We make floor-cleaning machines and sell them through dealers, who also service them. They ask for an autonomous floor sweeper robot with a dust mop, for shops, halls and warehouses.

1. Volume is 1,000 a year. It is a middle-priced product: cost matters, but dealers won't forgive breakdowns.
2. In one pass it picks up dry litter, sand and dust over a width of 700 mm, and wipes over its own wheel tracks. Dust must not blow back into the room.
3. It works through 900 mm doorways and fits a goods lift 1,200 mm deep in working trim. People must see over it: 750 mm high at most, a flexible aerial aside.
4. It weighs no more than 90 kg empty.
5. It holds 10 kg of debris and at least 15 litres. One person empties it without tools.
6. It travels at 1 m/s or more and cleans for 3 hours on a charge, at a draw of 400 W from a 25.6 V system.
7. It charges at our existing dock: two level contacts, each 72 by 17 mm, minus at 190 mm and plus at 222 mm above the floor, 29 V, 10 A. The dock's fingers stand out 40 mm, and it has an infrared beacon.
8. It crosses square door sills of 6.4 mm.
9. At full speed it stops short of a downward step, even if its computer has failed.
10. It doesn't fall over when someone leans on a front corner with 300 N. Staff can push it away by hand after a fault, with up to 200 N.
11. Whatever wears or clogs in daily use, cloth included, is changed without tools.

We have our own assembly, welding and machine shops, and regular suppliers of castings, forgings, mouldings, extrusions, sheet metal, bent tube, rubber, textiles, wiring and surface finishing.

## Design

**What the brief asks of the structure**

I start with mass. My budget is 70 kg, but a tally of pieces comes nearer 80, so I use 80 kg (785 N) empty and 90 kg full. I put its centre about 184 mm ahead of the drive axle and 250 mm high. Three cases matter: a sill under the front wheel, a person leaning on a front corner, and an emergency stop at full speed.

**Where the dirt goes**

A roller can throw litter forward into a bin ahead of it, or over its top into a bin behind. Ahead of the roller, under a deck 157 mm up, there is room for about 320 x 494 x 121 mm, or 19 litres, but the caster and both side brushes sweep through most of it. So the roller throws over its top, under a sheet hood, into a drawer at the rear. The drawer holds about 30 litres, 17 of them below the sill of its mouth.

The drawer hangs between the drive wheels, so 10 kg of debris moves the robot's centre of mass back by only about 28 mm. The battery stands on the front deck, over the caster. Behind the drawer it would add 170 mm to a working length of 1,060, and miss the lift. Filter and fan stand above the drawer, which the height limit allows.

The battery is lithium iron phosphate, 25.6 V and 50 Ah, 10 kg. Lead-acid of the same 1,280 Wh, at 35 Wh/kg, weighs some 37 kg and takes the robot past 90.

**Driving, sills and steps**

Geared motors inside the walls, each 100 mm long, would narrow the drawer to under 300 mm and about 13 litres below the sill. I therefore buy hub motors, 180 mm over the tyre, with encoder and spring brake. At 127 rpm they give 1.2 m/s.

The sill is worst for the caster, whose wheel has a radius of 62.5 mm. It bears 52 %, or 405 N, and a 6.4 mm step needs 405 x 0.49 = 200 N. That is 200 x 0.09 / 2 = 9 N m a wheel, against 7 rated and 18 peak. The tyres carry 380 N, so they grip with 265 N at a friction of 0.7, but only 160 N at 0.42. On a slippery floor the robot needs a run-up.

Two distance sensors in the nose look 28 degrees down and see the floor 740 mm ahead of the caster wheel. Two spring brakes of 8 N m give 16 / 0.09 = 178 N. On 90 kg that stops it from 1.2 m/s in 0.36 m, plus 0.18 m if the switching takes 0.15 s. The sensors act through a safety relay, not the computer. The rubber bumper stands 10 mm ahead of the nose and works a switch strip, but it can only stop a crawl. Lidar, cameras and sonars must slow the robot first. If they or the computer fail, 90 kg hits people at 1.2 m/s: a safety-rated laser scanner must stop it through the same relay, from beyond its stopping distance. Place and cost have to be worked out.

A push of about 225 N on a front corner lifts the opposite wheel. Casters in the front corners would prevent that, but the side brushes are there. A steel skid 12 mm above the floor, behind each side brush, meets the floor after 5 degrees. From then on it takes 785 x 142 / 320, about 340 to 350 N, to go over.

**Brushes that follow the floor**

A roller fixed at one height loses the floor in dips and as it wears. Mine hangs on two arms. An actuator lifts it through a slotted link, so at work it lies on the floor with about 25 N and rises freely. The actuator gives 200 N x 0.147 m = 29 N m; the whole 7 kg group at the roller's axis needs 9. Turning against 25 N at a friction of 0.5 takes 1.1 N m. A 200 W motor with a 15 to 60 tooth belt gives 2.4 at 750 rpm. The motor rides on the arm, so lifting leaves the belt's tension alone.

The side brushes share one carrier with the same actuator and link. At 8 N each they need about 0.7 N m of their motors' 2.5. Their axes tip 5 degrees forward, so the tips sweep inward in front and clear the floor behind.

The mop's arms run free on bronze posts, and a crank with a dog lifts one of them. It needs about 2 kg x 9.81 x 0.11 = 2.2 N m; the worm gear motor gives 5 and locks itself. The cloth is 660 mm wide, over tyre tracks 616 mm wide.

**Making it at a thousand a year**

Load-bearing mouldings would need heavy tools and still want steel at the pivots. I weld a frame of laser-cut S235 sheet, mostly 2 and 3 mm, instead of a tube frame: its two cheeks are the walls of roller chamber and drawer bay as well as the wheels' mounts. Tabs in slots locate cheeks, side frames and decks, and self-clinching nuts save holding a loose nut behind the sheet. Carrier and mop are located on one side and float 3 mm on the other, for the frame's welding tolerance.

The shells carry little, so they are ABS mouldings, mostly 3 mm thick with about 1 degree of draft, and nearly all screwed on from inside. Thermoforming has cheaper tools, but every boss would have to be bonded in. The handle is gravity die-cast A356, with solid arms and a hollow grip; its knuckles stop it upright on steel pads. Pivots and shafts are turned, and flaps and seals are cut on steel-rule dies. Drives, actuators, sensors, brushes, filter, fan and caster are bought.

The looms run along the side frames and over a bridge above the electronics tray, so that with the lid open only the battery's own leads lie over the battery. The lidar's cable has a loop near the hinge that pays out as the lid opens.

Assembly starts with the welded, coated frame. Roller, caster, carrier, actuators, wheels and mop drive follow, then filter box, tray, nose, chin and side shells, battery, lid and console. Filter, drawer, mop and side brushes go on near the end, because they come off first in service. With the drawer out, the roller is pushed 26 mm against a spring and swung out through a hatch.

**Check against the brief**

- Sweeping 700 mm: to be tested. The tips span 806, but at the sides they stand 16 mm higher than in front. The bristles must give about 5 mm to reach 700.
- Wiping the wheel tracks: met straight ahead, 660 against 616; missed in curves tighter than about 2 m in radius, where the trailing mop swings outward and leaves a strip of the inner track. Plate and cloth must grow to the brushes' 806, which covers curves down to about 0.75 m. Tighter turns must be made on the spot: the caster's arc, 390 mm from the middle, then lies just inside the cloth's 403, which is to be tested.
- Dust: to be tested. A 120 W fan draws through 1.2 m² of filter.
- Doorway, lift and height: met, with 806 wide, about 1,060 long with the mop down, and about 650 high without the aerial.
- Mass: met as drawn by the tally, about 80 kg. The larger battery makes it 82; scanner, wider mop and the key's battery aren't weighed yet, and must stay within the 8 kg left.
- Debris: volume met, 17 litres below the sill; lifting out 10 kg by the carry bar is to be tested. The raised mop blocks the drawer. Without power, two thumb screws take it off.
- Speed: met, 1.2 m/s.
- Three hours: narrowly missed at a steady 400 W. I stop at a tenth of the charge, and 1,280 x 0.9 / 400 = 2.9 hours. It needs a taller battery of 60 Ah, for which there is room under the lid: 1,536 x 0.9 / 400 = 3.46 hours, and still 3 when aged to 87 %.
- Dock: met for the contacts, which lie 18 mm behind the bumper's front, within the fingers' 40, and for the current: the charging diode takes 20 A and its fuse 15, against 10. Two phototransistors between the contacts look for the beacon; homing on it has yet to be tried. The side brushes' bristles reach some 55 mm ahead of them; how they bend against the dock is to be tested.
- Sill: to be tested; on slippery floors only with a run-up, whose speed has to be worked out.
- Step: to be tested. I expect 540 mm, or 660 on a slippery floor, of the 740 seen.
- Leaning: to be tested, 340 N by the sum.
- Pushing by hand: to be tested. I estimate 145 MPa in the handle's 6 mm pins. A key releases the brakes, but it needs some charge, so a flat robot stays put. The key must draw on a small battery of its own, kept charged by the main one.
- Changes without tools: met for the roller with its spring, side brushes and filter with thumb screws, and the cloth with elastic pockets; missed for the rubber flaps and the tyres' scrapers, whose screws need a hex key. Thumb screws must replace them, at each scraper one and a peg, as its two screws stand only 7 mm apart; room for the heads has to be worked out.
- Breakdowns: not shown. Stress and fatigue in the frame's welds under the three cases above, and the life of drives and bearings, must be calculated before release; the buyer must say how many hours the robot has to last.
- Cost: not costed. The safety-rated scanner and the shells' moulds are the largest risks.

To the buyer: the model that follows doesn't have these changes yet. It can't be released without them.

design.py (build123d, millimetres) builds the pieces and their assembly, and ends with product, the parts list, where each made piece names the folder of its shop programs. Its other words: bodies: what moves as one, the first standing still; joins: how the copies of a body hold; joints: a tree, each at 0 in the pose drawn; stops: copies that meet at the end of a range; loops: pins that close a linkage; couples: gears, screws, belts and cables; rolls: how it runs on the floor; springs: their two ends; cables: drawn only; order: each copy with the way it comes from, and how far; show: about six seconds of the product at work; along: threaded on before the wire is fixed; bends: pressed aside as the other moves; carries: the load of its use; yearly: how many are made in a year; spec: the ratings, loads, sizes and flows of such a product; drives: what moves each axis; tools: tool points with their payload. Part 1 of 6:

FILE: design.py
"""Autonomous floor sweeper with a dust mop. It drives toward -x; the origin is on the floor under the drive axle; its left side is -y."""
import math
from functools import cache

from build123d import *


SIDES = (-1, 1)  # left, right
sin, cos, tan = (lambda angle, f=f: f(math.radians(angle)) for f in (math.sin, math.cos, math.tan))

# Shells
WALL, SEAM, DRAFT = 3, 1, 1
COVE_R, ROOT_R, CREASE = WALL / 2, WALL / 4, 32  # inside corners between walls and at the roots of ribs and bosses are rounded, from this angle on
HALF_WIDTH, LEDGE = 305, 13  # the side panels stand a chamfered ledge proud of lid and hood
NOSE_X, CHIN_X, NOSE_R, NOSE_TAPER, NOSE_FULL_X = -627, -617, 92, 0.7, -400  # the nose leans forward from the chin
TAIL_X, TAIL_R, PANEL_X = 236, 62, 173
CREST, CREST_R, LID_SLOPE, CONSOLE_SLOPE, SHOULDER_R = (-70, 658), 300, 13, 9.5, 38
SEAM_CREST, SEAM_RISE, SEAM_FALL, PANEL_R = (-78, 580), 8.8, 8.4, 37
TOP_FULL_Z, LID_END_X, HOOD_X = 480, -59, -54
BELT_Z, CHIN_Z, SKIRT_Z, COVER_Z = 156, 107, 33, 44
NOSE_SEAM_X, NOSE_SEAM_LEAN = -474, 19.4
TAIL_SEAM_Z, TAIL_SEAM_RISE = 346, 23
ARCH_R, ARCH_TOP_R, SKIRT_STEP = 95, 110, (-256, -232)
SCALLOP_DEPTH, SCALLOP_BEVEL, SCALLOP_LAND, SCALLOP_Z, SCALLOP_TOP = 12, 21, 16, 165, (466, 484)
SCOOP, SCOOP_DEPTH, SCOOP_FLOOR = [(-176, 522), (40, 535), (121, 433), (48, 242)], 20, [(29, 489), (93, 412)]
SCOOP_SLOT, SCOOP_SLOT_W = [(46, 518), (97, 456)], 5
VENT_X, VENT_PITCH, VENT_COUNT, VENT_BLIND, VENT_W, VENT_LONGEST, VENT_LIFT = -454, 10.9, 32, 13, 3.6, 26, 16
FIELD_AT, FIELD_SLOPE, FIELD_L, FIELD_HALF = (-97, 634), 11.2, 478, 228
LIDAR_U, LIDAR_H, LIDAR_TIP, LIDAR_BODY, LIDAR_SIDE, DOME_D = -338, 42, 8, 33, 65, 45
ISLAND_U, ISLAND_HALF, PLATEAU_U, PLATEAU_HALF, ISLAND_VENTS = (-472, -254), 116, (-54, 50), 47, 15
LIGHT_Z, LIGHT_L, LIGHT_W, LIGHT_T, LIGHT_LEDGE = 311, 212, 10, 1.5, 1
PLATE_U, PLATE_HALF, PLATE_LEDGE = (-31, 194), 215, 10
REBATE_R = 0.6  # within the gap round the console plate
SCREEN_U, SCREEN_SIZE, POCKET_U, POCKET_SIZE, POCKET_DEPTH = 70, (156, 250), 173, (32, 240), 19
SWITCH_Y, BUTTON_U, STOP_U = 172, 28, 115
HANDLE_U, HANDLE_Y, HANDLE_W, HANDLE_H, HANDLE_PIVOT, HANDLE_REACH, HANDLE_EDGE_R, GRIP_U = 103, 233, 22, 10, 7.5, 9, 2, (201, 232)
GRIP_RIB_U, GRIP_RIB_PITCH, GRIP_RIBS, GRIP_RIB_SLANT, GRIP_GROOVE = (211, 225), 12, 35, 50, (3, 0.6)
HANDLE_PIN_HOLE, HANDLE_WALL, HANDLE_DRAFT, HANDLE_PAD, HANDLE_LUG_T, LUG_NECK, LUG_FOOT = 6, 4.5, 2, (24, 22), 5, 13, 70
FRONT_PANEL, FRONT_PANEL_Z, FRONT_PANEL_DEPTH = (248, 158), 247, 14
SONAR_Y, SONAR_Z, CONTACT_Z, CONTACT_SIZE, STUD_PITCH, DOCK_EYE_Y = 68, 306, (190, 222), (72, 17), 44, 19
SCANNER_Z, SCANNER_SLOT, CAMERA_Z, CAMERA_TILT, CAMERA_HALF = 454, (148, 14), (372, 428), 40, 78
RANGER_Y, RANGER_Z, RANGER_WINDOW, RANGER_SILL = 204, 260, (15, 24), (1.2, 5)
RANGER_TILT, RANGER_BACK, RANGER_PITCH, RANGER_TAB = 28, 39, 20, (22, 16)
REAR_SONAR_Y, REAR_SONAR_Z, SONAR_HOLE = 150, 420, 18.5
TAIL_LIGHT_Z, TAIL_LIGHT_L, TAIL_LIGHT_W = 322, 265, 8
BUMPER_Z, BUMPER_H, BUMPER_T, BUMPER_SKIN, BUMPER_END_X, STRIP_SIZE = 140, 30, 12, 3, -504, (9, 12)
BUMPER_LEAD = 8  # it is so much deeper in front, and stands 10 proud of the nose's brow so that a wall trips it
BUMPER_ROOF, BUMPER_RISE, BUMPER_RIB = 1.5, 3.4, 4
END_CAP_X, END_CAP_SCREW_X, END_CAP_WALL, END_CAP_SEAT = -510, -488, 2, 3
CHIN_DIP, CHIN_RIB_Z, CHIN_RIB_END_X = 5, (130, 150), -512
RATING_AT, RATING_SIZE = (-169, 97), (105, 48)
BOSS_D, PILOT_D, SHELL_HOLE = 9, 3.5, 4.8  # for 4.2 mm thread-forming screws

# Wheels
WHEEL_R, TYRE_Y, TYRE_W, RIM_D = 90, 259, 49, 149
COVER_H, COVER_FLAT_D, COVER_PCD, CAP_D = 17, 88, 128, 32
AXLE_D, AXLE_FLATS, AXLE_BORE, BRACKET_T, BRACKET_PITCH = 16, 13, 8.5, 8, (80, 64)
CASTER_X, CASTER_R, CASTER_W, CASTER_TRAIL, CASTER_H, CASTER_PITCH, MOUNT_X, MOUNT_HALF, MOUNT_H = -392, 62.5, 32, 36, 154, (80, 60), -480, 50, 29
SCRAPER_X, SCRAPER_Z, SCRAPER_SIZE, SCRAPER_HOLE_U, SCRAPER_PITCH = 86, 38, (21, 48, 32), 13.5, (7, 16)
SKID_AT, SKID_Y, SKID_W, SKID_T = (-285, 12), 224, 14, 5

# Frame
SHEET, PLATE = 2, 3
CHEEK_Y, FRAME_Y, FRONT_X, FRONT_HALF = 250, 282, -580, 225  # outer faces
DECK_Z, UPPER_Z, CONSOLE_DEPTH = 160, 347, 24  # top faces
DECK_X, DECK_NOTCH_X, UPPER_X, FRAME_X, LIP_HALF, LIP_H = -596, -368, (-292, 218), (-525, 166), 205, 36
FLOAT = 3  # by so much the welded frame may be wider or narrower: each pivot is located on one side and floats on the other
SILL_Z, HOOD_LINE, HOOD_FLANGE_Z, BULKHEAD_X, MOUTH_Z, HATCH_Z = 36, [(-272, 60), (-272, 170), (-222, 222)], (290, 312), -80, (225, 297), 76
MOUTH_HALF, DEFLECTOR_H, TIE_X, TIE_W, TIE_H = 172, (18, 55), 10, 50, 11
RAIL_AT, RAIL_L, RAIL_FALL, RAIL_EDGE, RAIL_NOSE, RAIL_FLARE = (78, 330), 268, 2, 208, (8, 203), (20, 30)  # nose: length and y; flare: length and angle
GUIDE_AT, GUIDE_SIZE, GUIDE_FALL = (96, 338.6), (126, 31), 0.7
CLIFF_TAB_X, CLIFF_TAB_L, CLIFF_TAB_BEND, CLIFF_Y, CLIFF_SIZE, CLIFF_PITCH = -566, 53, 65, 21, (38, 20), 30
CLIFF_BRACKETS, CLIFF_LEGS, CLIFF_BEND = [((-364, 138), 25), ((122, 72), 0)], (15, 28), 60  # on the side frame's edge, ahead of the wheel and behind it: place and lean
CLINCH, STUD_HOLE = {4: (5.4, 7.9, 2), 5: (6.4, 8.7, 2), 6: (8.7, 11, 4)}, 3.98  # self-clinching nuts (hole, body, height) and M4 studs
TAB, TAB_PLAY, DECK_TAB_X, UPPER_TAB_X, CHEEK_TAB_X = 24, 0.2, -410, (-200, 120), (-120, 100)
PANEL_BOSSES = [(-320, 490), (-405, 215), (-70, 548), (149, 495), (140, 215)]
SKIRT_BOSSES = [(-445, 145), (-55, 178), (135, 128), (153, 66)]
NOSE_BOSSES = [(side * 170, z) for side in SIDES for z in (215, 420)]
CHIN_BOSSES = [(side * y, BUMPER_Z) for side in SIDES for y in (70, 185)]
FRONT_PANEL_BOSSES = [(side * 106, FRONT_PANEL_Z + dz) for side in SIDES for dz in (-60, 60)]
HOOD_BOSSES, HOOD_RESTS, HOOD_CUPS = ([(u, side * HANDLE_Y) for side in SIDES] for u in (-28, 50, 152))
HOOD_STRAP_W, HOOD_STRAP_DEPTH, LIP_SCREW_DEPTH, CONSOLE_LIP_H, DRIVER_HOLE = 16, 18, 39, 36, 14
GUTTER_SIZE, GUTTER_HALF, BRACE_X, BRACE_FOOT, BRACE_HEAD, BRACE_W = (15, 10, 1), 285, 162, 276, 100, 26
PLATE_BOSSES, CUP_D, CUP_DEPTH = [(u, side * 194) for side in SIDES for u in (-8, 177)], 12, 14
ISLAND_BOSSES = [(u, side * y) for side in SIDES for u, y in ((-388, 33), (-276, 40))]
HINGE_AT, HINGE_Y, HINGE_W, HINGE_PITCH, HINGE_BOSS_U, HINGE_DROP, HINGE_FIXED_U, LID_OPEN = (-65, 643), 150, 50, 30, (-22, -52), 18, -36, 80
STAY_FOOT, STAY_PIN, STAY_WEB_Y, STAY_SEAT, STAY_BOSS_U, STAY_BOSS_Y, STAY_PITCH = (-484, 474), (-137, -22), -234, -6, -145, -243.5, 48  # the gas spring: its foot on the frame, the rest in the lid's coordinates
STAY_STROKE = 190  # more than the lid uses, so that the lid shuts on the nose and not on the piston
DOOR_SWITCH, DOOR_SWITCH_GAP, MAGNET_D, MAGNET_T = (12, 32), 3, 20, 3
LID_MAGNET, LID_TAB_H, DRAWER_MAGNET = (-455, 150), -27, (85, 359)

# Roller
ROLLER_AT, ROLLER_R, ROLLER_ROWS, ROLLER_TURN = (-178, 85.5), 85, 8, 45
PIVOT_AT, PIVOT_D, BUSH_D, ARM_Y, ARM_T, COLLAR = (-310, 125), 16, 18, 254, 5, (28, 12)
ARM_BORE, CLAMP_D, CLAMP_T, CLAMP_PCD, CLAMP_SEAT = 14, 36, 11, 25, 4
ROLLER_HALF, ROLLER_STEPS, CORE_D, CORE_BORE, ROLLER_SHAFT_D, BEARING, BEARING_SPLIT = 200, 8, 70, 56, 20, (15, 35, 15.9), 21.4
SPIGOT_D, SPIGOT_L, FLANGE_D, FLANGE_T, DRIVE_PIN_D, DRIVE_PIN_Y = CORE_BORE - 0.4, 14, 66, 4, 6, 195
RELEASE, IDLER_Y, IDLER_BORE, IDLER_POCKET, IDLER_SLEEVE, IDLER_COLLAR = 26, (176, 194, 216), 14, 21, 28, (25, 3)  # the idler hub's nose, spring seat and end
SPRING_D, SPRING_WIRE, SPRING_COILS, SPRING_FREE = 19, 1.6, 8, 64  # 22 N on the roller, 57 N to release it
END_THREAD = (6, 13, 17)  # size, tapped, drilled
HOUSING_D, HOUSING_T, HOUSING_FLANGE, HOUSING_PCD, HOUSING_BOSS, HOUSING_LIP = 65, 18.5, 5, 53, 42, 29
BELT_PITCH, BELT_TEETH, BELT_W, BELT_CENTRES, BELT_ANGLE, PULLEY_Y, PULLEY_W, PULLEY_HUB_Y = 5, (15, 60), 15, 177.6, 135, 260.5, 19, (279, 292)
MOTOR_SIDE, MOTOR_L, MOTOR_PITCH, MOTOR_PILOT, MOTOR_SHAFT, MOTOR_SHAFT_L, MOTOR_FLAT = 57, 100, 47.14, 38.1, 8, 21, 0.5  # NEMA 23 face and shaft
ANCHOR_AT, ACTUATOR_Y, ACTUATOR_L, STROKE, ACTUATOR_DIP, EYE_W = (-150, 290), 224, 160, 40, 6, 12
PRESS = 13  # at work each actuator goes so much further down: the roller then lies on the floor with 25 N of its weight and each side brush with 8 N, and they follow dips and wear
LIFT = STROKE - PRESS
LINK_T, LINK_W, LINK_FOOT, LINK_STUD, RUNNER_D = 10, 24, 26, 10, 12
POST_D, POST_JOURNAL, POST_BODY, POST_BORE, POST_PLAY = 10, 9.98, 16, 6.6, 0.2

# Side brushes
BRUSH_X, BRUSH_Y, BRUSH_R, BRUSH_TILT, BRUSH_H, DISC_D, DISC_T = -489, 217, 186, 5, 51, 170, 12
TUFTS, TUFT_RINGS, TUFT_STEP, BRISTLE_D = 112, 3, (9, 15), 1.2  # from ring to ring, root and tip lie so much further in
CARRIER_H, CARRIER_PIVOT, CARRIER_HALF = 90, (127, 110), CHEEK_Y - PLATE - FLOAT
TUBE_U, TUBE_SIZE, TUBE_WALL, TUBE_R = -28, (20, 15), 1.5, 2.5
HUB_PCD, GEARMOTOR_D, GEARMOTOR_L, GEARMOTOR_PCD, GEARMOTOR_SHAFT, KEY_W, KEY_TOP = 40, 42, 112, 35, 10, 3, 6.2

# Mop: its sizes are from the pivot, as it lies on the floor
MOP_AT, MOP_LIFT, MOP_DROOP, MOP_U, MOP_W, MOP_HALF, MOP_TOP = (204, 60), 78, 8, 36, 130, 325, -45
MOP_ARM_Y, MOP_BRACKET_U, MOP_BRACKET, BUFFER_Y, BUFFER_D = 208, 124, (44, 110, 18), 192, 30
WORM_Y, WORM_SHAFT, WORM_FLATS, WORM_SCREWS = 220, 12, 10, [(dx, dz) for dx in (-14, 14) for dz in (-12, 30)]
CRANK_T, DOG_AT, DOG_D, MOP_PEG, MOP_SCREW, PEG_D = 5, (3, 28), 8.5, (MOP_U + 13, MOP_TOP + 9), (MOP_U + 40, MOP_TOP + 9), 7

# Hopper, filter and fan
HOPPER_X, HOPPER_HALF, HOPPER_Z, HOPPER_RIM, COLLAR_L, RIM_BEVEL = (-73, 210), 201, (56, 341), 13, 9, 2
DRAWER_OUT, TOOTH, EAR_L, EAR_Y, CARRY_AT, CARRY_D, CARRY_HOLE = 200, (4, 3.7), 36, 222, (85, 300), 20, 6.5
HOPPER_BOSSES = [(side * 150, z) for side in SIDES for z in (110, 300)]
SEAL_T, MOUTH_SEAL_T, SEAL_W, FLAP_SCREW_Y, FLAP_SCREW_X, FLAP_WEAR = 6, 10, 10, (-185, -70, 70, 185), (-240, -120), 4
FLAP_LIP, FLAP_BEND, FLAP_R = 20, 80, 16  # the front flap trails
FLAP_T, FLAP_GAP, FLAP_Z = {"Front": 1, "Cross": 3, "Side": 3}, {"Front": 0.2, "Cross": 3, "Side": 3}, {"Front": 72, "Cross": 54, "Side": 50}  # thickness, and the heights of edge and screws
FILTER_X, FILTER_SIZE, FILTER_PLEATS, FILTER_BOX_H = 62, (220, 320, 60), 52, 106
FILTER_LEDGE, FILTER_WELL, FILTER_SQUEEZE = 11, (228, 372), 2  # the filter goes in from below, above the hopper's way
FILTER_SCREWS, BOX_STUDS = [(0, side * 175) for side in SIDES], [(dx, side * 203) for side in SIDES for dx in (-75, 75)]
LATCH_Z, LATCH_D, LATCH_FLATS, LATCH_GRIP, LATCH_CAM, LATCH_PLAY, CAM_T, CAM_DRAW, CAM_SEAT, CAM_SLOT = 322, 16, 14, 13.5, 33, 0.3, 5, 4, 3.5, 9
HAND_HOLE, HAND_HOLE_Z, HAND_LIP = (130, 40), 262, 8
FAN_Y, FAN_D, FAN_H, FAN_INLET, FAN_PCD, SPOUT_L, SPOUT_Y, SPOUT_SIZE = -40, 160, 70, 70, 110, 116, 49, (60, 55)
DUCT_WALL, DUCT_SOCKET, DUCT_MOUTH, DUCT_SQUEEZE, GRILLE_SLOTS, GRILLE_PITCH, GRILLE_SLOT = 2, 12, (106, 58), 0.5, 14, 7, (4, 50)
SHAKER_Y, SHAKER_PITCH, SHAKER_BAR, SHAKER_DOME, SHAKER_CABLE, BOBBIN_Y, BOBBIN_L = 72, 56, (36, 284), (60, 50, 13), ((58, 72), 8), 132, 29.5  # the bobbins are 30 long when free

# Electrics
BATTERY_X, BATTERY_SIZE, MAT_T, STRAP_X, STRAP_W, STRAP_FOOT = -382, (170, 260, 210), 3, -382, 40, 26
PAD_L, PAD_SQUEEZE, STOP_L, STOP_H, STOP_FOOT, STOP_PLAY = 30, 1.8, 290, 23, 20, 1
TRAY_X, TRAY_SIZE, TRAY_SCREWS = -190, (196, 540), [(dx, side * 262) for side in SIDES for dx in (-88, 88)]
BOARD_Y, BOARD_SIZE, BOARD_PITCH, BOARD_LIFT, BOARD_T = -88, (170, 120), (160, 110), 7, 1.6
PLUGS = {  # pin 1 of each plug on the board
    "Left brush": (-62, -50), "Right brush": (-38, -50), "Brush lift": (-12, -50), "Roller lift": (17, -50), "Mop": (46, -50), "Power": (76, 4), "Shaker": (-76, -18),
    "Left light": (-76, -2), "Right light": (-76, 8), "Left tail": (-76, 18), "Right tail": (-76, 28),
    "Button": (-58, 51), "Left eye": (-47, 51), "Right eye": (-36, 51), "CAN": (-18, 51), "Sensors": (2, 51), "Rear sensors": (32, 51)}
UNITS = {  # places on the tray, size, pitch of the two screws
    "Wheel drive": ([(0, -200)], (130, 97, 31), 144), "Computer": ([(0, 190)], (130, 110, 48), 144),
    "Safety relay": ([(0, 106)], (100, 45, 80), 114), "Contactor": ([(-48, -2), (48, -2)], (46, 44, 56), 60), "Main fuse": ([(-46, 38)], (52, 30, 28), 66), "Precharge": ([(46, 38)], (52, 30, 28), 66),
    "Fuse block": ([(0, 67)], (100, 22, 30), 114)}
DECK_UNITS = {  # the same for those on the decks, with their heights and turns
    "Charge diode": ([((-502, -92, DECK_Z), 90)], (70, 20, 25), 84), "Sensor hub": ([((-540, -132, DECK_Z), 90), ((-540, 132, DECK_Z), -90), ((50, -264, UPPER_Z), 0)], (78, 22, 18), 92)}
SIX_ROWS = (-1, -0.6, -0.2, 0.2, 0.6, 1)
PLUG_ROWS = {"Fuse block": SIX_ROWS, "Sensor hub": SIX_ROWS, "Safety relay": (-1, -0.6, 0.6, 1)}
BRIDGE_HALF, BRIDGE_H, BRIDGE_W, BRIDGE_FOOT, BRIDGE_TIE_Y = 250, 110, 18, 20, (-215, -85, 15, 160, 225)
BRAKE_SWITCH, BRAKE_SWITCH_D, BRAKE_SWITCH_HOLE, CONSOLE_LIP_U, SLEEVE_D, LUG_T = (REAR_SONAR_Y, 90), 16, 16.5, -50, 8, 0.8
CABLE_HOLE, SENSOR_HOLE, CABLE_Y, CABLE_PITCH, LIDAR_CABLE = 20, 12, 229, 230, 5
TIE_FOOT, TIE_WAYS = 4.75, {"Cable tie": 8.5, "Loom tie": 17}


def tipped(at, angle):
    """A plane through (x, z) that rises toward the rear by angle."""
    return Plane((at[0], 0, at[1]), (cos(angle), 0, sin(angle)), (-sin(angle), 0, cos(angle)))


def seam_z(x):
    return SEAM_CREST[1] - (SEAM_CREST[0] - x) * tan(SEAM_RISE) if x < SEAM_CREST[0] else SEAM_CREST[1] - (x - SEAM_CREST[0]) * tan(SEAM_FALL)


def top_z(x):
    return CREST[1] - (CREST[0] - x) * tan(LID_SLOPE) if x < CREST[0] else CREST[1] - (x - CREST[0]) * tan(CONSOLE_SLOPE)


def nose_seam_x(z):
    return NOSE_SEAM_X + (z - BELT_Z) * tan(NOSE_SEAM_LEAN)


def front_x(z):
    return CHIN_X + (NOSE_X - CHIN_X) * (z - BELT_Z) / (seam_z(NOSE_X) - LEDGE - BELT_Z)


def polar(r, angle, about=(0, 0)):
    return about[0] + r * cos(angle), about[1] + r * sin(angle)


def swing(pivot, eye, out):
    """How far a lever turns away from the anchor when its actuator goes out by so much."""
    a, b = math.dist(pivot, ANCHOR_AT), math.dist(pivot, eye)
    angle = lambda length: math.degrees(math.acos((a * a + b * b - length * length) / (2 * a * b)))
    return angle(math.dist(eye, ANCHOR_AT) + out) - angle(math.dist(eye, ANCHOR_AT))


FIELD = tipped(FIELD_AT, FIELD_SLOPE)
PLATEAU = tipped((LIDAR_U, LIDAR_H), LIDAR_TIP)  # in the lid's coordinates
LIDAR_SEAT = PLATEAU.offset(-WALL - 0.5 - LIDAR_BODY)
CONSOLE = tipped((0, top_z(0)), -CONSOLE_SLOPE)
CARRIER = tipped((BRUSH_X, BRUSH_R * sin(BRUSH_TILT) + 0.5), BRUSH_TILT)  # through the bristles' tips
MOP = tipped(MOP_AT, MOP_LIFT)
RAIL = tipped(RAIL_AT, -RAIL_FALL)  # the drawer sinks off the rim seal as it is drawn
TAIL = Plane((TAIL_X + (TOP_FULL_Z - REAR_SONAR_Z) * tan(DRAFT), 0, REAR_SONAR_Z), (0, 1, 0), (cos(DRAFT), 0, sin(DRAFT)))  # the hood's rear wall
FRONT = Plane((0, 0, 0), (0, -1, 0), (-1, 0, 0))  # looks at the nose: its heights are -x
BULKHEAD = Plane((BULKHEAD_X, 0, HOPPER_Z[1]), (0, 1, 0), (cos(DRAFT), 0, sin(DRAFT)))  # leans with the hopper's draft
CAMERA = Plane((front_x(CAMERA_Z[1]) + SCALLOP_DEPTH, 0, CAMERA_Z[1]), (0, -1, 0), (-cos(CAMERA_TILT), 0, -sin(CAMERA_TILT)))
RANGER = Plane((front_x(RANGER_Z) + SCALLOP_DEPTH + WALL / 2, 0, RANGER_Z), (0, -1, 0), (-cos(RANGER_TILT), 0, -sin(RANGER_TILT))).offset(-RANGER_BACK)  # looks down through its window
MOTOR_AT = polar(BELT_CENTRES, BELT_ANGLE, ROLLER_AT)
ROLLER_EYE, BRUSH_RAM = polar(ACTUATOR_L + PRESS, 180 + ACTUATOR_DIP, ANCHOR_AT), polar(ACTUATOR_L + LIFT, 180, ANCHOR_AT)
BRUSH_EYE = polar(STROKE, 180, BRUSH_RAM)  # the roller is pushed up by the near end of its link's slot, the side brushes are pulled up by the far end
CARRIER_AT = tuple(CARRIER.from_local_coords((CARRIER_PIVOT[0], 0, CARRIER_PIVOT[1])))[::2]
STAY_HEAD = tuple(FIELD.from_local_coords((STAY_PIN[0], 0, STAY_PIN[1])))[::2]
ROLLER_SWING, BRUSH_SWING = [swing(PIVOT_AT, ROLLER_EYE, out) for out in (-PRESS, LIFT)], [-swing(CARRIER_AT, BRUSH_EYE, out) for out in (PRESS, -LIFT)]


# ---- Outlines and plain solids. An outline is a list of corners (u, v) or (u, v, radius).

def wire(corners, plane=Plane.XY, height=0):
    """The closed outline, at a height over the plane."""
    points = [plane.from_local_coords((c[0], c[1], height)) for c in corners]
    ends, edges = [], []
    for k, (corner, p) in enumerate(zip(corners, points)):
        a, b = (points[k - 1] - p).normalized(), (points[(k + 1) % len(points)] - p).normalized()
        r, half = corner[2] if len(corner) > 2 else 0, a.get_angle(b) / 2
        ends.append((p + a * (r / tan(half)), p + (a + b).normalized() * (r / sin(half) - r), p + b * (r / tan(half))) if r else (p,))
    for here, after in zip(ends, ends[1:] + ends[:1]):
        edges += [Edge.make_three_point_arc(*here)] if len(here) > 1 else []
        edges += [Edge.make_line(here[-1], after[0])] if (here[-1] - after[0]).length > 1e-5 else []
    return Wire(edges)


def face(corners, plane=Plane.XY, height=0):
    return Face(wire(corners, plane, height))


def shrunk(corners, by):
    """The outline moved inward."""
    points, result = [Vector(c[0], c[1]) for c in corners], []
    hand = math.copysign(1, sum(p.cross(q).Z for p, q in zip(points, points[1:] + points[:1])))
    for k, (corner, p) in enumerate(zip(corners, points)):
        a, b = (p - points[k - 1]).normalized(), (points[(k + 1) % len(points)] - p).normalized()
        q = p + Vector(-a.Y - b.Y, a.X + b.X) * (hand * by / (1 + a.dot(b)))
        r = corner[2] if len(corner) > 2 else 0
        result.append((q.X, q.Y, r and max(r - by * math.copysign(1, hand * a.cross(b).Z), 0.5)))
    return result


def rect(u0, u1, v0, v1, r=0):
    return [(u0, v0, r), (u1, v0, r), (u1, v1, r), (u0, v1, r)]


def centred(size, r=0, at=(0, 0)):
    return rect(at[0] - size[0] / 2, at[0] + size[0] / 2, at[1] - size[1] / 2, at[1] + size[1] / 2, r)


def slot(a, b, width):
    """A slot with round ends about a and b."""
    angle, r = math.degrees(math.atan2(b[1] - a[1], b[0] - a[0])), width / 2
    return [(*polar(r * math.sqrt(2), angle + turn, end), r) for end, turn in ((a, 135), (a, 225), (b, -45), (b, 45))]


def hull(circles):
    """The outline stretched round circles (u, v, radius), given anticlockwise."""
    normals = [math.degrees(math.atan2(b[1] - a[1], b[0] - a[0]) - math.acos((a[2] - b[2]) / math.dist(a[:2], b[:2]))) for a, b in zip(circles, circles[1:] + circles[:1])]
    corners = []
    for k, (u, v, r) in enumerate(circles):
        sweep = (normals[k] - normals[k - 1]) % 360
        step = sweep / math.ceil(sweep / 120)
        corners += [(*polar(r / cos(step / 2), normals[k - 1] + (n + 0.5) * step, (u, v)), r) for n in range(round(sweep / step))]
    return corners


def grid(pitch_u, pitch_v, at=(0, 0)):
    return [(at[0] + du * pitch_u / 2, at[1] + dv * pitch_v / 2) for du in SIDES for dv in SIDES]


def circle(d, count, at=(0, 0), start=0):
    return [polar(d / 2, start + k * 360 / count, at) for k in range(count)]


def swung(point, about, angle):
    return polar(math.dist(point, about), math.degrees(math.atan2(point[1] - about[1], point[0] - about[0])) + angle, about)


def both_sides(half):
    """An outline that is symmetric about its first axis, from one half."""
    return half + [(c[0], -c[1], *c[2:]) for c in reversed(half)]


def prism(corners, low, high, plane=Plane.XY):
    return Solid.extrude(face(corners, plane, low), plane.z_dir * (high - low))


def stack(corners, levels, plane=Plane.XY):
    """A drafted or stepped solid: the outline at each (height, inset)."""
    return Solid.make_loft([wire(shrunk(corners, inset), plane, height) for height, inset in levels], ruled=True)


def rod(d, at, low, high, plane=Plane.XY, taper=0):
    """A round bar along the plane's normal; a taper narrows it toward high."""
    base = Plane(plane.from_local_coords((at[0], at[1], low)), plane.x_dir, plane.z_dir * math.copysign(1, high - low))
    length = abs(high - low)
    return Solid.make_cone(d / 2, d / 2 - length * tan(taper), length, base) if taper else Solid.make_cylinder(d / 2, length, base)


def turned(corners, plane=Plane.XY):
    """The outline (radius, height) revolved about the plane's normal."""
    return Solid.revolve(face(corners, Plane.XZ), 360, Axis.Z).moved(plane.location)


def flatted(d, across, at, low, high, plane=Plane.XY, flats=2):
    """A round bar with two flats, or one, square to the plane's second axis."""
    top = across / 2 if flats == 2 else across - d / 2
    return rod(d, at, low, high, plane) & prism(rect(at[0] - d, at[0] + d, at[1] + top - across - (flats == 1), at[1] + top), min(low, high) - 1, max(low, high) + 1, plane)


def within(block, facets, grown=0):
    """What lies behind all facets, given as (point, outward normal)."""
    for point, normal in facets:
        block = block.split(Plane(Vector(point), z_dir=normal).offset(grown), Keep.BOTTOM)
    return block


def local(plane, shape):
    return shape.moved(plane.location.inverse())


def cut(*shapes):
    add(list(shapes), mode=Mode.SUBTRACT)


def coved(body, r=COVE_R, room=False, where=lambda at: True):
    """The body with its inside corners rounded. Those of a room are its own outer edges."""
    normals = {}
    for skin in body.faces():
        for edge in skin.edges():
            normals.setdefault(edge, []).append(skin.normal_at(edge @ 0.5))
    corners = [edge for edge, n in normals.items() if n[0].get_angle(n[-1]) > CREASE and (n[0].cross(n[-1]).dot(edge % 0.5) > 0) == room and where(edge @ 0.5)]
    return body.solid().fillet(r, corners)


def round_roots(builder, where=lambda at: True):
    add(coved(builder.part, ROOT_R, where=where), mode=Mode.REPLACE)


def bosses(places, tip, root, plane=Plane.XY, d=BOSS_D):
    """Drafted screw bosses from their tips to their roots in the wall."""
    return [rod(d + 2 * abs(root - tip) * tan(0.6), at, root, tip, plane, 0.6) for at in places]


def pilots(places, tip, floor, plane=Plane.XY):
    return [rod(PILOT_D, at, tip, floor, plane, 0.6) for at in places]


def holes(d, places, low, high, plane=Plane.XY):
    return [rod(d, at, low, high, plane) for at in places]


def nut_holes(size, places, low, high, plane=Plane.XY):
    """For self-clinching nuts."""
    return holes(CLINCH[size][0], places, low, high, plane)


def folded(line, t, r=None):
    """The outline of a sheet of thickness t that lies left of the line, with bends of inner radius r."""
    points, r, near, far = [Vector(p) for p in line], r or t, [], []
    for k, p in enumerate(points):
        a, b = (p - points[k - 1] if k else points[1] - p).normalized(), (points[k + 1] - p if k + 1 < len(points) else p - points[k - 1]).normalized()
        q, turn = p + Vector(-a.Y - b.Y, a.X + b.X) * (t / (1 + a.dot(b))), a.cross(b).Z
        radii = (0, 0) if abs(turn) < 1e-6 else (r + t, r) if turn > 0 else (r, r + t)
        near.append((p.X, p.Y, radii[0]))
        far.append((q.X, q.Y, radii[1]))
    return near + far[::-1]


# ---- The skin. Each body is given at a depth under its outer surface, so that a shell is one less the other.

@cache
def top_body(depth):
    """Lid and console hood: a wedge with round shoulders."""
    plan = both_sides([(NOSE_X + LEDGE, HALF_WIDTH - LEDGE, NOSE_R - LEDGE), (TAIL_X, HALF_WIDTH - LEDGE, TAIL_R)])
    side = [(-700, 250), (-700, top_z(-700)), (*CREST, CREST_R), (320, top_z(320)), (320, 250)]
    with BuildPart() as body:
        add(stack(plan, [(z, depth + (z - TOP_FULL_Z) * tan(DRAFT)) for z in (300, 700)]))
        add(prism(shrunk(side, depth), -400, 400, Plane.XZ), mode=Mode.INTERSECT)
        fillet([e for e in body.edges() if e.bounding_box().min.Z > TOP_FULL_Z and len([f for f in body.faces().filter_by(lambda f: f.normal_at().Z > 0.9) if e in f.edges()]) == 1], SHOULDER_R - depth)
    return body.solid()


def seam_line(front_x=-700, low_z=-20):
    """Top and rear edge of the side panels, seen from the side."""
    return [(front_x, low_z), (front_x, seam_z(front_x)), (*SEAM_CREST, CREST_R), (PANEL_X, seam_z(PANEL_X), PANEL_R), (PANEL_X, low_z)]


def tail_seam(shift):
    """All that lies under the slanted seam between hood and rear cover."""
    return prism([(x, TAIL_SEAM_Z + shift + (x - PANEL_X) * tan(TAIL_SEAM_RISE)) for x in (100, 400)] + [(400, -50), (100, -50)], -500, 500, Plane.XZ)


@cache
def lid_body(depth):
    """In the lid's coordinates: the sunk field, and on it the lidar's seat."""
    field = both_sides([(-FIELD_L, FIELD_HALF, 70), (0, FIELD_HALF, 14)])
    seat = stack(centred((LIDAR_SIDE + 6, LIDAR_SIDE + 6), 8), [(-20, depth - 6), (-depth, depth)], LIDAR_SEAT)
    return local(FIELD, top_body(depth)) - stack(field, [(-depth, -0.6 * depth), (30, -18 - 1.2 * depth)]) + seat


@cache
def lid_trim():
    """All that is not lid."""
    return local(FIELD, prism(shrunk(seam_line(-900, 100), -SEAM), -500, 500, Plane.XZ) + prism(rect(LID_END_X, 400, 50, 900), -501, 501, Plane.XZ))


def lid_vents(side):
    """They air the electronics: slots that grow toward the rear. The first are only dimples."""
    vents = []
    for k in range(VENT_COUNT):
        x, length = VENT_X + k * VENT_PITCH, 0.4 + (VENT_LONGEST - VENT_W) * (k / (VENT_COUNT - 1)) ** 1.25
        z = seam_z(x) + VENT_LIFT
        floor = HALF_WIDTH - LEDGE - (z - TOP_FULL_Z) * tan(DRAFT) - (1.5 if k < VENT_BLIND else WALL + 2)
        vents.append(local(FIELD, prism(slot((x, z), (x, z + length), VENT_W), -side * floor, -side * (HALF_WIDTH + 40), Plane.XZ)))
    return vents


HINGE_ROWS = [side * HINGE_Y + dy * HINGE_PITCH / 2 for side in SIDES for dy in SIDES]
HINGE_BOSSES, STAY_BOSSES = [(u, y) for y in HINGE_ROWS for u in HINGE_BOSS_U], [(STAY_BOSS_U + du * STAY_PITCH / 2, STAY_BOSS_Y) for du in SIDES]
LIDAR_SCREWS = [(du * 24, dy * 18) for du in SIDES for dy in SIDES]
LID_CABLE_HOLE = ((LIDAR_U + 57, 0), 14)


@cache
def lid_moulding():
    front = [prism([(x, seam_z(x) + dz) for x, dz in ((NOSE_X + LEDGE + 0.8, 0), (NOSE_X + LEDGE + 3, 0), (NOSE_X + LEDGE + 3, 2), (NOSE_X + LEDGE + 0.8, 2))], y - 10, y + 10, Plane.XZ) for y in (-150, 150)]
    with BuildPart() as lid:
        add(coved(lid_body(0)) - coved(lid_body(WALL), room=True, where=lambda at: at.Z > -WALL) - lid_trim())
        add([local(FIELD, foot) for foot in front])  # two feet that stand on the nose
        add(bosses(HINGE_BOSSES, -HINGE_DROP, -WALL / 2) + bosses(STAY_BOSSES, STAY_SEAT, 10.8) + bosses([LID_MAGNET], -WALL - 2.5, 1 - WALL, d=MAGNET_D + 4))
        add([stack(rect(-125, -8, y - 1, y + 1), [(3 - HINGE_DROP, 0.25), (1 - WALL, 0)]) for y in HINGE_ROWS])  # ribs that spread the hinges' load
        round_roots(lid, lambda at: abs(at.Z + WALL) < 0.1)
        cut(*pilots(STAY_BOSSES, STAY_SEAT, 8.5), rod(MAGNET_D + 0.1, LID_MAGNET, -WALL - MAGNET_T, -WALL))
        cut(*pilots(HINGE_BOSSES, -HINGE_DROP, -WALL), *holes(SHELL_HOLE, ISLAND_BOSSES, -WALL - 1, 1), *lid_vents(-1), *lid_vents(1))
    return lid.part


def make_lid():
    with BuildPart() as lid:
        add(lid_moulding())
        cut(rod(LID_CABLE_HOLE[1], LID_CABLE_HOLE[0], -WALL - 1, 1), *holes(3.4, LIDAR_SCREWS, -WALL - 1, 1, LIDAR_SEAT))
    return lid.part


def egg(front, rear, half, plane, height, tail=0.66):
    """The lidar cover's outline: round in front, cut square behind."""
    run = [(front, 0), (front, 0.8 * half), (0.6 * front + 0.4 * rear, 1.05 * half), (rear, 1.2 * half), (rear, tail * half)]
    right, left = ([plane.from_local_coords((u, side * v, height)) for u, v in run] for side in (1, -1))
    return Wire([Edge.make_bezier(*left), Edge.make_line(left[-1], right[-1]), Edge.make_bezier(*right[::-1])])


@cache
def island_body(depth):
    """A mound with hollow flanks under a tipped plateau."""
    front, rear = ISLAND_U
    foot = [egg(front + depth + inset, rear - depth - inset, ISLAND_HALF - depth - inset, Plane.XY, z, 0.92) for z, inset in ((-depth, 0), (4 - depth, 0.15))]
    flank = egg(depth - 92, 72 - depth, 74 - depth, tipped((LIDAR_U, 15), LIDAR_TIP / 2), -0.8 * depth)
    top = egg(PLATEAU_U[0] + depth / 2, PLATEAU_U[1] - depth / 2, PLATEAU_HALF - depth / 2, PLATEAU, -depth)
    return Solid.make_loft([*foot, flank, top], ruled=True)


def island_vents():
    places = [(LIDAR_U - 56 + 7.2 * k, side * (53 - 0.05 * (k - 13) ** 2), 2 + k / 4) for k in range(ISLAND_VENTS) for side in SIDES]
    return [prism(slot((u, y - length / 2), (u, y + length / 2), 2.8), 0, 60) for u, y, length in places]


def make_lidar_cover():
    with BuildPart() as cover:
        add(island_body(0) - island_body(WALL))
        add([boss & island_body(WALL / 2) for boss in bosses(ISLAND_BOSSES, 0, 40)])
        cut(*(pin & island_body(WALL - 0.3) for pin in pilots(ISLAND_BOSSES, 0, 40)), rod(DOME_D + 7, (LIDAR_U, 0), 25, 70), *island_vents())
        cut(rod(13, (LIDAR_U - 72, 0), 2, 60), prism(centred((7, 56), 3, (ISLAND_U[0] + 26, 0)), -1, 30))  # speaker and finger slot
    return cover.part


def nose_ring(inset, front_z, side_z, rear_z=None):
    """The nose's plan, moved inward, at one height in front and another along the sides."""
    x0, x1, r = min(front_x(front_z), CHIN_X + 2) + inset if rear_z is None else NOSE_X + inset, -250, NOSE_R - inset
    half = lambda x: HALF_WIDTH - inset + (x - NOSE_FULL_X) * tan(NOSE_TAPER)
    x = x0 + r * tan(45 - NOSE_TAPER / 2) * cos(NOSE_TAPER)
    corner_z = side_z if rear_z is None else front_z
    edges, ends = [], []
    for side in SIDES:
        a, b, c, d = (x0, side * (half(x0) - r * tan(45 - NOSE_TAPER / 2)), front_z), (x0, side * half(x0), corner_z), (x, side * half(x), side_z if rear_z is None else front_z + (rear_z - front_z) * (x - x0) / (x1 - x0)), (x1, side * half(x1), rear_z or side_z)
        edges.append([Edge.make_bezier(*[a, b, c][::side], weights=[1, cos(45 - NOSE_TAPER / 2), 1]), Edge.make_line(*[c, d][::side])][::side])
        ends.append((a, d))
    return Wire([*edges[0], Edge.make_line(ends[0][0], ends[1][0]), *edges[1], Edge.make_line(ends[1][1], ends[0][1])])


def level_ring(inset, z):
    return nose_ring(inset, z, z)


def seam_ring(inset, dz):
    return nose_ring(inset, seam_z(NOSE_X + inset) + dz, None, seam_z(-250) + dz)


def nose_plan(inset, rear_x=-250, x=CHIN_X):
    half = lambda x: HALF_WIDTH + (x - NOSE_FULL_X) * tan(NOSE_TAPER)
    return shrunk(both_sides([(x, half(x), NOSE_R), (rear_x, half(rear_x))]), inset)


def scallop(depth):
    """The waist that is sunk into the front and both corners, round the frame of the front panel."""
    over, floor = 1.25, depth + SCALLOP_DEPTH
    out, run = floor - over * SCALLOP_DEPTH, over * SCALLOP_BEVEL
    low, (front, side) = SCALLOP_Z + SCALLOP_BEVEL, (z - SCALLOP_BEVEL for z in SCALLOP_TOP)
    waist = Solid.make_loft([level_ring(out, low - run), level_ring(floor, low), nose_ring(floor, front, side), nose_ring(out, front + run, side + run), level_ring(out, 540)], ruled=True)
    edge = lambda z: nose_seam_x(z) - SCALLOP_LAND
    reach = [(-720, 60), (-560, SCALLOP_Z - 45), (-520, SCALLOP_Z - 4), (edge(SCALLOP_Z), SCALLOP_Z - 1, 32), (edge(480), SCALLOP_TOP[1] - 3, 52), (-492, SCALLOP_TOP[1] + 3), (-560, 535), (-720, 535)]
    flanks = [(HALF_WIDTH - floor + 2 * SCALLOP_DEPTH, -SCALLOP_BEVEL), (HALF_WIDTH - floor - 2, SCALLOP_BEVEL * (1 + 2 / SCALLOP_DEPTH))]
    room = stack(reach, [(-y, inset) for y, inset in flanks] + flanks[::-1], Plane.XZ) & prism(rect(-730, -300, -330, 330), low - run + 1, 520)
    frame = stack(rect(-FRONT_PANEL[0] / 2 - 8, FRONT_PANEL[0] / 2 + 8, 60, FRONT_PANEL_Z + FRONT_PANEL[1] / 2 + 8, 20), [(-CHIN_X - floor - 2, -SCALLOP_DEPTH - 6), (-CHIN_X - depth + 14, 10)], FRONT)
    return room - waist - frame


@cache
def nose_body(depth):
    rings = [level_ring(depth, 100), seam_ring(depth, -LEDGE - 0.4 * depth), seam_ring(LEDGE + 0.4 * depth, -depth)]
    seat = stack(centred(FRONT_PANEL, 14, (0, FRONT_PANEL_Z)), [(-CHIN_X - FRONT_PANEL_DEPTH - depth, -0.3 - depth), (-NOSE_X + 5, -1 - depth)], FRONT)
    x = CAMERA.origin.X
    facets = [(CAMERA.origin, -CAMERA.z_dir), ((x, 0, CAMERA_Z[0]), (cos(32), 0, -sin(32))), *(((x, side * CAMERA_HALF, 0), (sin(12), side * cos(12), 0)) for side in SIDES)]
    niche = within(prism(rect(x - 2, x + 60, -100, 100), 355, 445), facets, depth)
    return Solid.make_loft(rings, ruled=True) - scallop(depth) - seat - niche


def behind_nose():
    return prism([(nose_seam_x(z) - SEAM / 2, z) for z in (40, 700)] + [(-100, 700), (-100, 40)], -500, 500, Plane.XZ)


@cache
def nose_trim():
    """Behind the slanted seam, and the opening under the lid."""
    return behind_nose() + prism(nose_plan(LEDGE + 8, -150, NOSE_X), seam_z(NOSE_X) - 8, 690)


def light_plane(side):
    """The scallop's rear bevel, where the light strip lies: its first axis runs up the strip."""
    along, back = Vector(sin(NOSE_SEAM_LEAN), 0, cos(NOSE_SEAM_LEAN)), Vector(cos(NOSE_SEAM_LEAN), 0, -sin(NOSE_SEAM_LEAN))
    edge = Vector(nose_seam_x(LIGHT_Z) - SCALLOP_LAND, side * HALF_WIDTH, LIGHT_Z)
    return Plane(edge - back * (SCALLOP_BEVEL / 2 + 1) - Vector(0, side * SCALLOP_DEPTH * (0.5 + 1 / SCALLOP_BEVEL), 0), along, back * -SCALLOP_DEPTH + Vector(0, side * SCALLOP_BEVEL, 0))


def light_window(plane, length, width, wall):
    """A rebate for the lens and a slot behind it. One flank of each follows the tool, which draws sideways."""
    lean, end = plane.y_dir.Y / plane.z_dir.Y, (length - width) / 2

    def flared(across, *heights):
        rings = [(h, (h + LIGHT_T) * lean / 2, across + (h + LIGHT_T) * (abs(lean) + 0.1)) for h in heights]
        return Solid.make_loft([wire(slot((-end, v), (end, v), w), plane, h) for h, v, w in rings], ruled=True)
    return [flared(width + 0.2, -LIGHT_T, 0.5), flared(width - 2 * LIGHT_LEDGE, -wall - 0.3, 0.3 - LIGHT_T)]


BEVEL_WALL = WALL * SCALLOP_BEVEL / math.hypot(SCALLOP_BEVEL, SCALLOP_DEPTH)


def nose_light_window(side):
    return light_window(light_plane(side), LIGHT_L, LIGHT_W, BEVEL_WALL)


CAMERA_V = -14  # the depth camera's axis, down the slope of its niche
CAMERA_WINDOW = (0, CAMERA.from_local_coords((0, CAMERA_V, -WALL / 2)).Z)
SPRUE_BRIDGE, SPRUE_DRILL = 6, SCANNER_SLOT[1] + 0.5  # the sprue stands on a bridge in the scanner's slot, which is drilled away


@cache
def nose_moulding():
    floor = -CHIN_X - FRONT_PANEL_DEPTH
    with BuildPart() as nose:
        room = coved(nose_body(WALL), room=True, where=lambda at: at.X < nose_seam_x(SEAM_CREST[1]) and at.Z > BELT_Z)
        add(coved(nose_body(0)) - room - nose_trim() - prism(rect(-700, -200, -400, 400), 0, BELT_Z + SEAM / 2))
        add([boss for y, z in NOSE_BOSSES for boss in bosses([(y, z)], -FRONT_X, -front_x(z) - SCALLOP_DEPTH - WALL / 2, FRONT)])
        round_roots(nose, lambda at: any(math.dist((at.Y, at.Z), boss) < BOSS_D for boss in NOSE_BOSSES))
        cut(*(pilots([(y, z)], -FRONT_X, -front_x(z) - SCALLOP_DEPTH - WALL, FRONT)[0] for y, z in NOSE_BOSSES), *holes(SHELL_HOLE, FRONT_PANEL_BOSSES, floor - WALL - 1, floor + 1, FRONT))
        windows = [rect(side * SPRUE_BRIDGE / 2, side * SCANNER_SLOT[0] / 2, SCANNER_Z - SCANNER_SLOT[1] / 2, SCANNER_Z + SCANNER_SLOT[1] / 2) for side in SIDES]
        windows += [centred((82, 14), 6, CAMERA_WINDOW), *(centred((30, 30), 12, (y, SONAR_Z)) for y in (-SONAR_Y, 0, SONAR_Y)), centred((80, 62), 6, (0, sum(CONTACT_Z) / 2))]
        cut(*(prism(w, -FRONT_X, -NOSE_X + 1, FRONT) for w in windows + [centred(RANGER_WINDOW, 2, (side * RANGER_Y, RANGER_Z)) for side in SIDES]))
        x, z, (deep, high) = front_x(RANGER_Z) + SCALLOP_DEPTH, RANGER_Z - RANGER_WINDOW[1] / 2, RANGER_SILL
        sill = [(x - deep, z - 2 * high), (x + deep, z), (x + deep, z + 2), (x - deep, z + 2)]
        cut(*(prism(sill, side * RANGER_Y - RANGER_WINDOW[0] / 2, side * RANGER_Y + RANGER_WINDOW[0] / 2, Plane.XZ) for side in SIDES))
        cut(*nose_light_window(-1), *nose_light_window(1))
    return nose.part


def make_nose():
    with BuildPart() as nose:
        add(nose_moulding())
        cut(rod(SPRUE_DRILL, (0, SCANNER_Z), -FRONT_X, -NOSE_X, FRONT))
    return nose.part


def make_light_strip(length=LIGHT_L, width=LIGHT_W):
    with BuildPart() as strip:
        with BuildSketch():
            SlotOverall(length, width)
        extrude(amount=LIGHT_T)
    return strip.part

def make_tail_light():
    return make_light_strip(TAIL_LIGHT_L, TAIL_LIGHT_W)


def make_led_strip(length, width):
    """It is stuck behind the slot by its rims."""
    return prism(centred((length + 2, width + 2)), -2, 0)


def make_front_panel():
    """Its face is z = 0 and its second axis points up."""
    up = lambda places: [(y, z - FRONT_PANEL_Z) for y, z in places]
    with BuildPart() as panel:
        add(prism(centred(FRONT_PANEL, 14), -WALL, 0))
        add(bosses(up(FRONT_PANEL_BOSSES), -FRONT_PANEL_DEPTH, -WALL))
        cut(*pilots(up(FRONT_PANEL_BOSSES), -FRONT_PANEL_DEPTH, -WALL))
        cut(prism([(SONAR_Z - FRONT_PANEL_Z + dz, h) for dz, h in ((-28, 0.01), (-23, -1.2), (-21, 0.01))], -FRONT_PANEL[0], FRONT_PANEL[0], Plane.YZ))  # crease
        for d, places in ((18.3, [(side * SONAR_Y, SONAR_Z) for side in SIDES]), (12.3, [(0, SONAR_Z)]), (5.2, [(side * DOCK_EYE_Y, sum(CONTACT_Z) / 2) for side in SIDES]),
                          (SLEEVE_D + 0.2, [(side * STUD_PITCH / 2, z) for side in SIDES for z in CONTACT_Z])):
            cut(*holes(d, up(places), -WALL, 0))
    return panel.part


def bumper_end(side):
    """The chin's outer face, at the screw of an end cap. Its second axis points to the rear."""
    return Plane((END_CAP_SCREW_X, side * (HALF_WIDTH + (END_CAP_SCREW_X - NOSE_FULL_X) * tan(NOSE_TAPER)), BUMPER_Z), (0, 0, side), (-sin(NOSE_TAPER), side * cos(NOSE_TAPER), 0))


CHIN_CABLE_HOLE = ((0, -12), 6)  # under the right end cap


def chin_band(low, high, length=400):
    """Between two heights, drafted toward the rear."""
    rise = length * tan(0.55)
    return prism([(CHIN_X, low), (CHIN_X + length, low + rise), (CHIN_X + length, high - rise), (CHIN_X, high)], -400, 400, Plane.XZ)


@cache
def chin_moulding():
    """Two ribs behind the bumper lead a blow into the deck's lip and the side frames"""
    frame = both_sides([(DECK_X - 0.2, LIP_HALF + 8, 10), (FRAME_X[0] - 8, FRAME_Y + 0.3, 10), (CHIN_RIB_END_X + 20, FRAME_Y + 1)])
    dip = [(END_CAP_X - 40, CHIN_Z - CHIN_DIP), (END_CAP_SCREW_X, CHIN_Z - 0.2, 40), (NOSE_SEAM_X, CHIN_Z), (NOSE_SEAM_X, 0)]
    with BuildPart() as chin:
        add(prism(nose_plan(0), 0, 200) & chin_band(CHIN_Z - CHIN_DIP, BELT_Z - SEAM / 2))
        cut(prism(nose_plan(WALL, -200), 0, 200), prism(rect(NOSE_SEAM_X - SEAM / 2, 0, -400, 400), 0, 200), prism(dip, -400, 400, Plane.XZ))
        add([(prism(nose_plan(1), 0, 200) & chin_band(z - WALL / 2, z + WALL / 2, CHIN_RIB_END_X - CHIN_X)) - prism(frame, 0, 200) for z in CHIN_RIB_Z])
        add(bosses(CHIN_BOSSES, -DECK_X, -CHIN_X - WALL / 2, FRONT))
        round_roots(chin)
        cut(*pilots(CHIN_BOSSES, -DECK_X, -CHIN_X - WALL, FRONT))
    return chin.part


def make_chin():
    with BuildPart() as chin:
        add(chin_moulding())
        cut(*(rod(4.5, (0, 0), -WALL - 1, 1, bumper_end(side)) for side in SIDES), rod(CHIN_CABLE_HOLE[1], CHIN_CABLE_HOLE[0], -WALL - 1, 1, bumper_end(1)))
    return chin.part


def bumper_body(section):
    """Round the chin, from (height over the bumper's middle, depth under its crown)."""
    return stack(nose_plan(-BUMPER_T, x=CHIN_X - BUMPER_LEAD), [(BUMPER_Z + dz, depth) for dz, depth in section])


def bumper_hollow(grown=0):
    half, roof = BUMPER_H / 2 - BUMPER_SKIN + grown, BUMPER_ROOF - grown
    return bumper_body([(-half, roof + BUMPER_RISE), (-BUMPER_RIB / 2, roof), (BUMPER_RIB / 2, roof), (half, roof + BUMPER_RISE)])


def make_bumper():
    """A rubber channel whose thin roof stands proud of its legs: 20 N on the whole front move its rib the 2 mm that switch the strip."""
    half, crown = BUMPER_H / 2, BUMPER_RIB / 2 + 1
    shoulder = [(crown, 0), (half - 2.5, BUMPER_RISE), (half, 2 * BUMPER_RISE)]
    groove = [(-2, 0), (-1, 0.6), (0, 0)]
    with BuildPart() as bumper:
        add(bumper_body([(-dz, depth) for dz, depth in reversed(shoulder)] + groove + shoulder))
        cut(prism(nose_plan(0, -200), 0, 200), bumper_hollow())
        add(bumper_body([(side * BUMPER_RIB / 2, 1) for side in SIDES]) - prism(nose_plan(-STRIP_SIZE[0], -200), 0, 200))
        cut(prism(rect(BUMPER_END_X, 0, -400, 400), 0, 200))
    return bumper.part


@cache
def end_cap_body(depth):
    """About its screw; it is open toward the bumper."""
    half, top, front = BUMPER_H / 2 + END_CAP_WALL + 0.4, BUMPER_T + END_CAP_WALL + 0.2, END_CAP_X - END_CAP_SCREW_X
    outline = rect(-half, half, 2 * front, NOSE_SEAM_X - SEAM / 2 - END_CAP_SCREW_X, 6)
    with BuildPart() as body:
        add(stack(outline, [(h, depth + h * tan(DRAFT)) for h in (-depth, top - depth)]))
        fillet(body.edges().group_by(Axis.Z)[-1], 5 - depth)
        cut(rod(9.6 + 2 * depth, (0, 0), top + 1, END_CAP_SEAT * (1 - depth / END_CAP_WALL), taper=DRAFT))
    return within(body.solid(), [((0, front, 0), (0, -cos(3), sin(3)))])


def make_end_cap():
    with BuildPart() as cap:
        add(end_cap_body(0) - end_cap_body(END_CAP_WALL))
        cut(rod(4.5, (0, 0), 0, END_CAP_SEAT))
    return cap.part


def scoop(depth):
    """The faceted recess of the left side panel."""
    a, b, c, d = (Vector(x, -HALF_WIDTH, z) for x, z in SCOOP)
    p, q = (Vector(x, SCOOP_DEPTH - HALF_WIDTH, z) for x, z in SCOOP_FLOOR)
    inward = lambda u, v, w: (u, (n := (v - u).cross(w - u).normalized()) * math.copysign(1, n.Y))
    ease = lambda corner, before, after, floor, by: inward(corner + (before - corner).normalized() * by, corner + (after - corner).normalized() * by, floor + (floor - corner).normalized() * 3)
    valley = within(prism(rect(-260, 158, 170, 560), HALF_WIDTH - 50, HALF_WIDTH + 50, Plane.XZ), [inward(a, d, p), inward(c, d, q)], depth)
    valley = coved(valley, COVE_R + depth, room=True, where=lambda at: (at - d).cross((q - d).normalized()).length < SCOOP_DEPTH)
    return within(within(valley, [inward(a, b, p), inward(b, c, p), ease(b, a, c, p, 11), ease(c, b, d, q, 6)], depth), [(a, (0, -1, 0))], 0.5 - depth)


@cache
def side_body(depth, flare=0.2):
    """Left side panel and skirt in one: a flat face, the chamfered ledge and a short flange, which flares for draft."""
    return stack(seam_line(), [(FRAME_Y + 2 - depth, depth - flare), (HALF_WIDTH - LEDGE - 0.4 * depth, depth), (HALF_WIDTH - depth, LEDGE + 0.4 * depth)], Plane.XZ)


@cache
def panel_body(depth, flare=0.2):
    return side_body(depth, flare) - scoop(depth)


def side_room(body):
    return coved(body, room=True, where=lambda at: at.Y < -FRAME_Y and at.X > NOSE_X and at.Z > 0)


def belt_line(shift):
    """All that lies under the seam between side panel and skirt."""
    return prism(rect(-800, 300, -100, BELT_Z + shift), 200, 400, Plane.XZ) + rod(2 * (ARCH_TOP_R + shift), (0, WHEEL_R), 200, 400, Plane.XZ)


def tail_light_plane(side):
    """The side panel's rear chamfer: its first axis runs up the light."""
    return Plane((PANEL_X - LEDGE / 2, side * (HALF_WIDTH - LEDGE / 2), TAIL_LIGHT_Z), (0, 0, 1), (1, side, 0))


def tail_light_window():
    return light_window(tail_light_plane(-1), TAIL_LIGHT_L, TAIL_LIGHT_W, WALL)
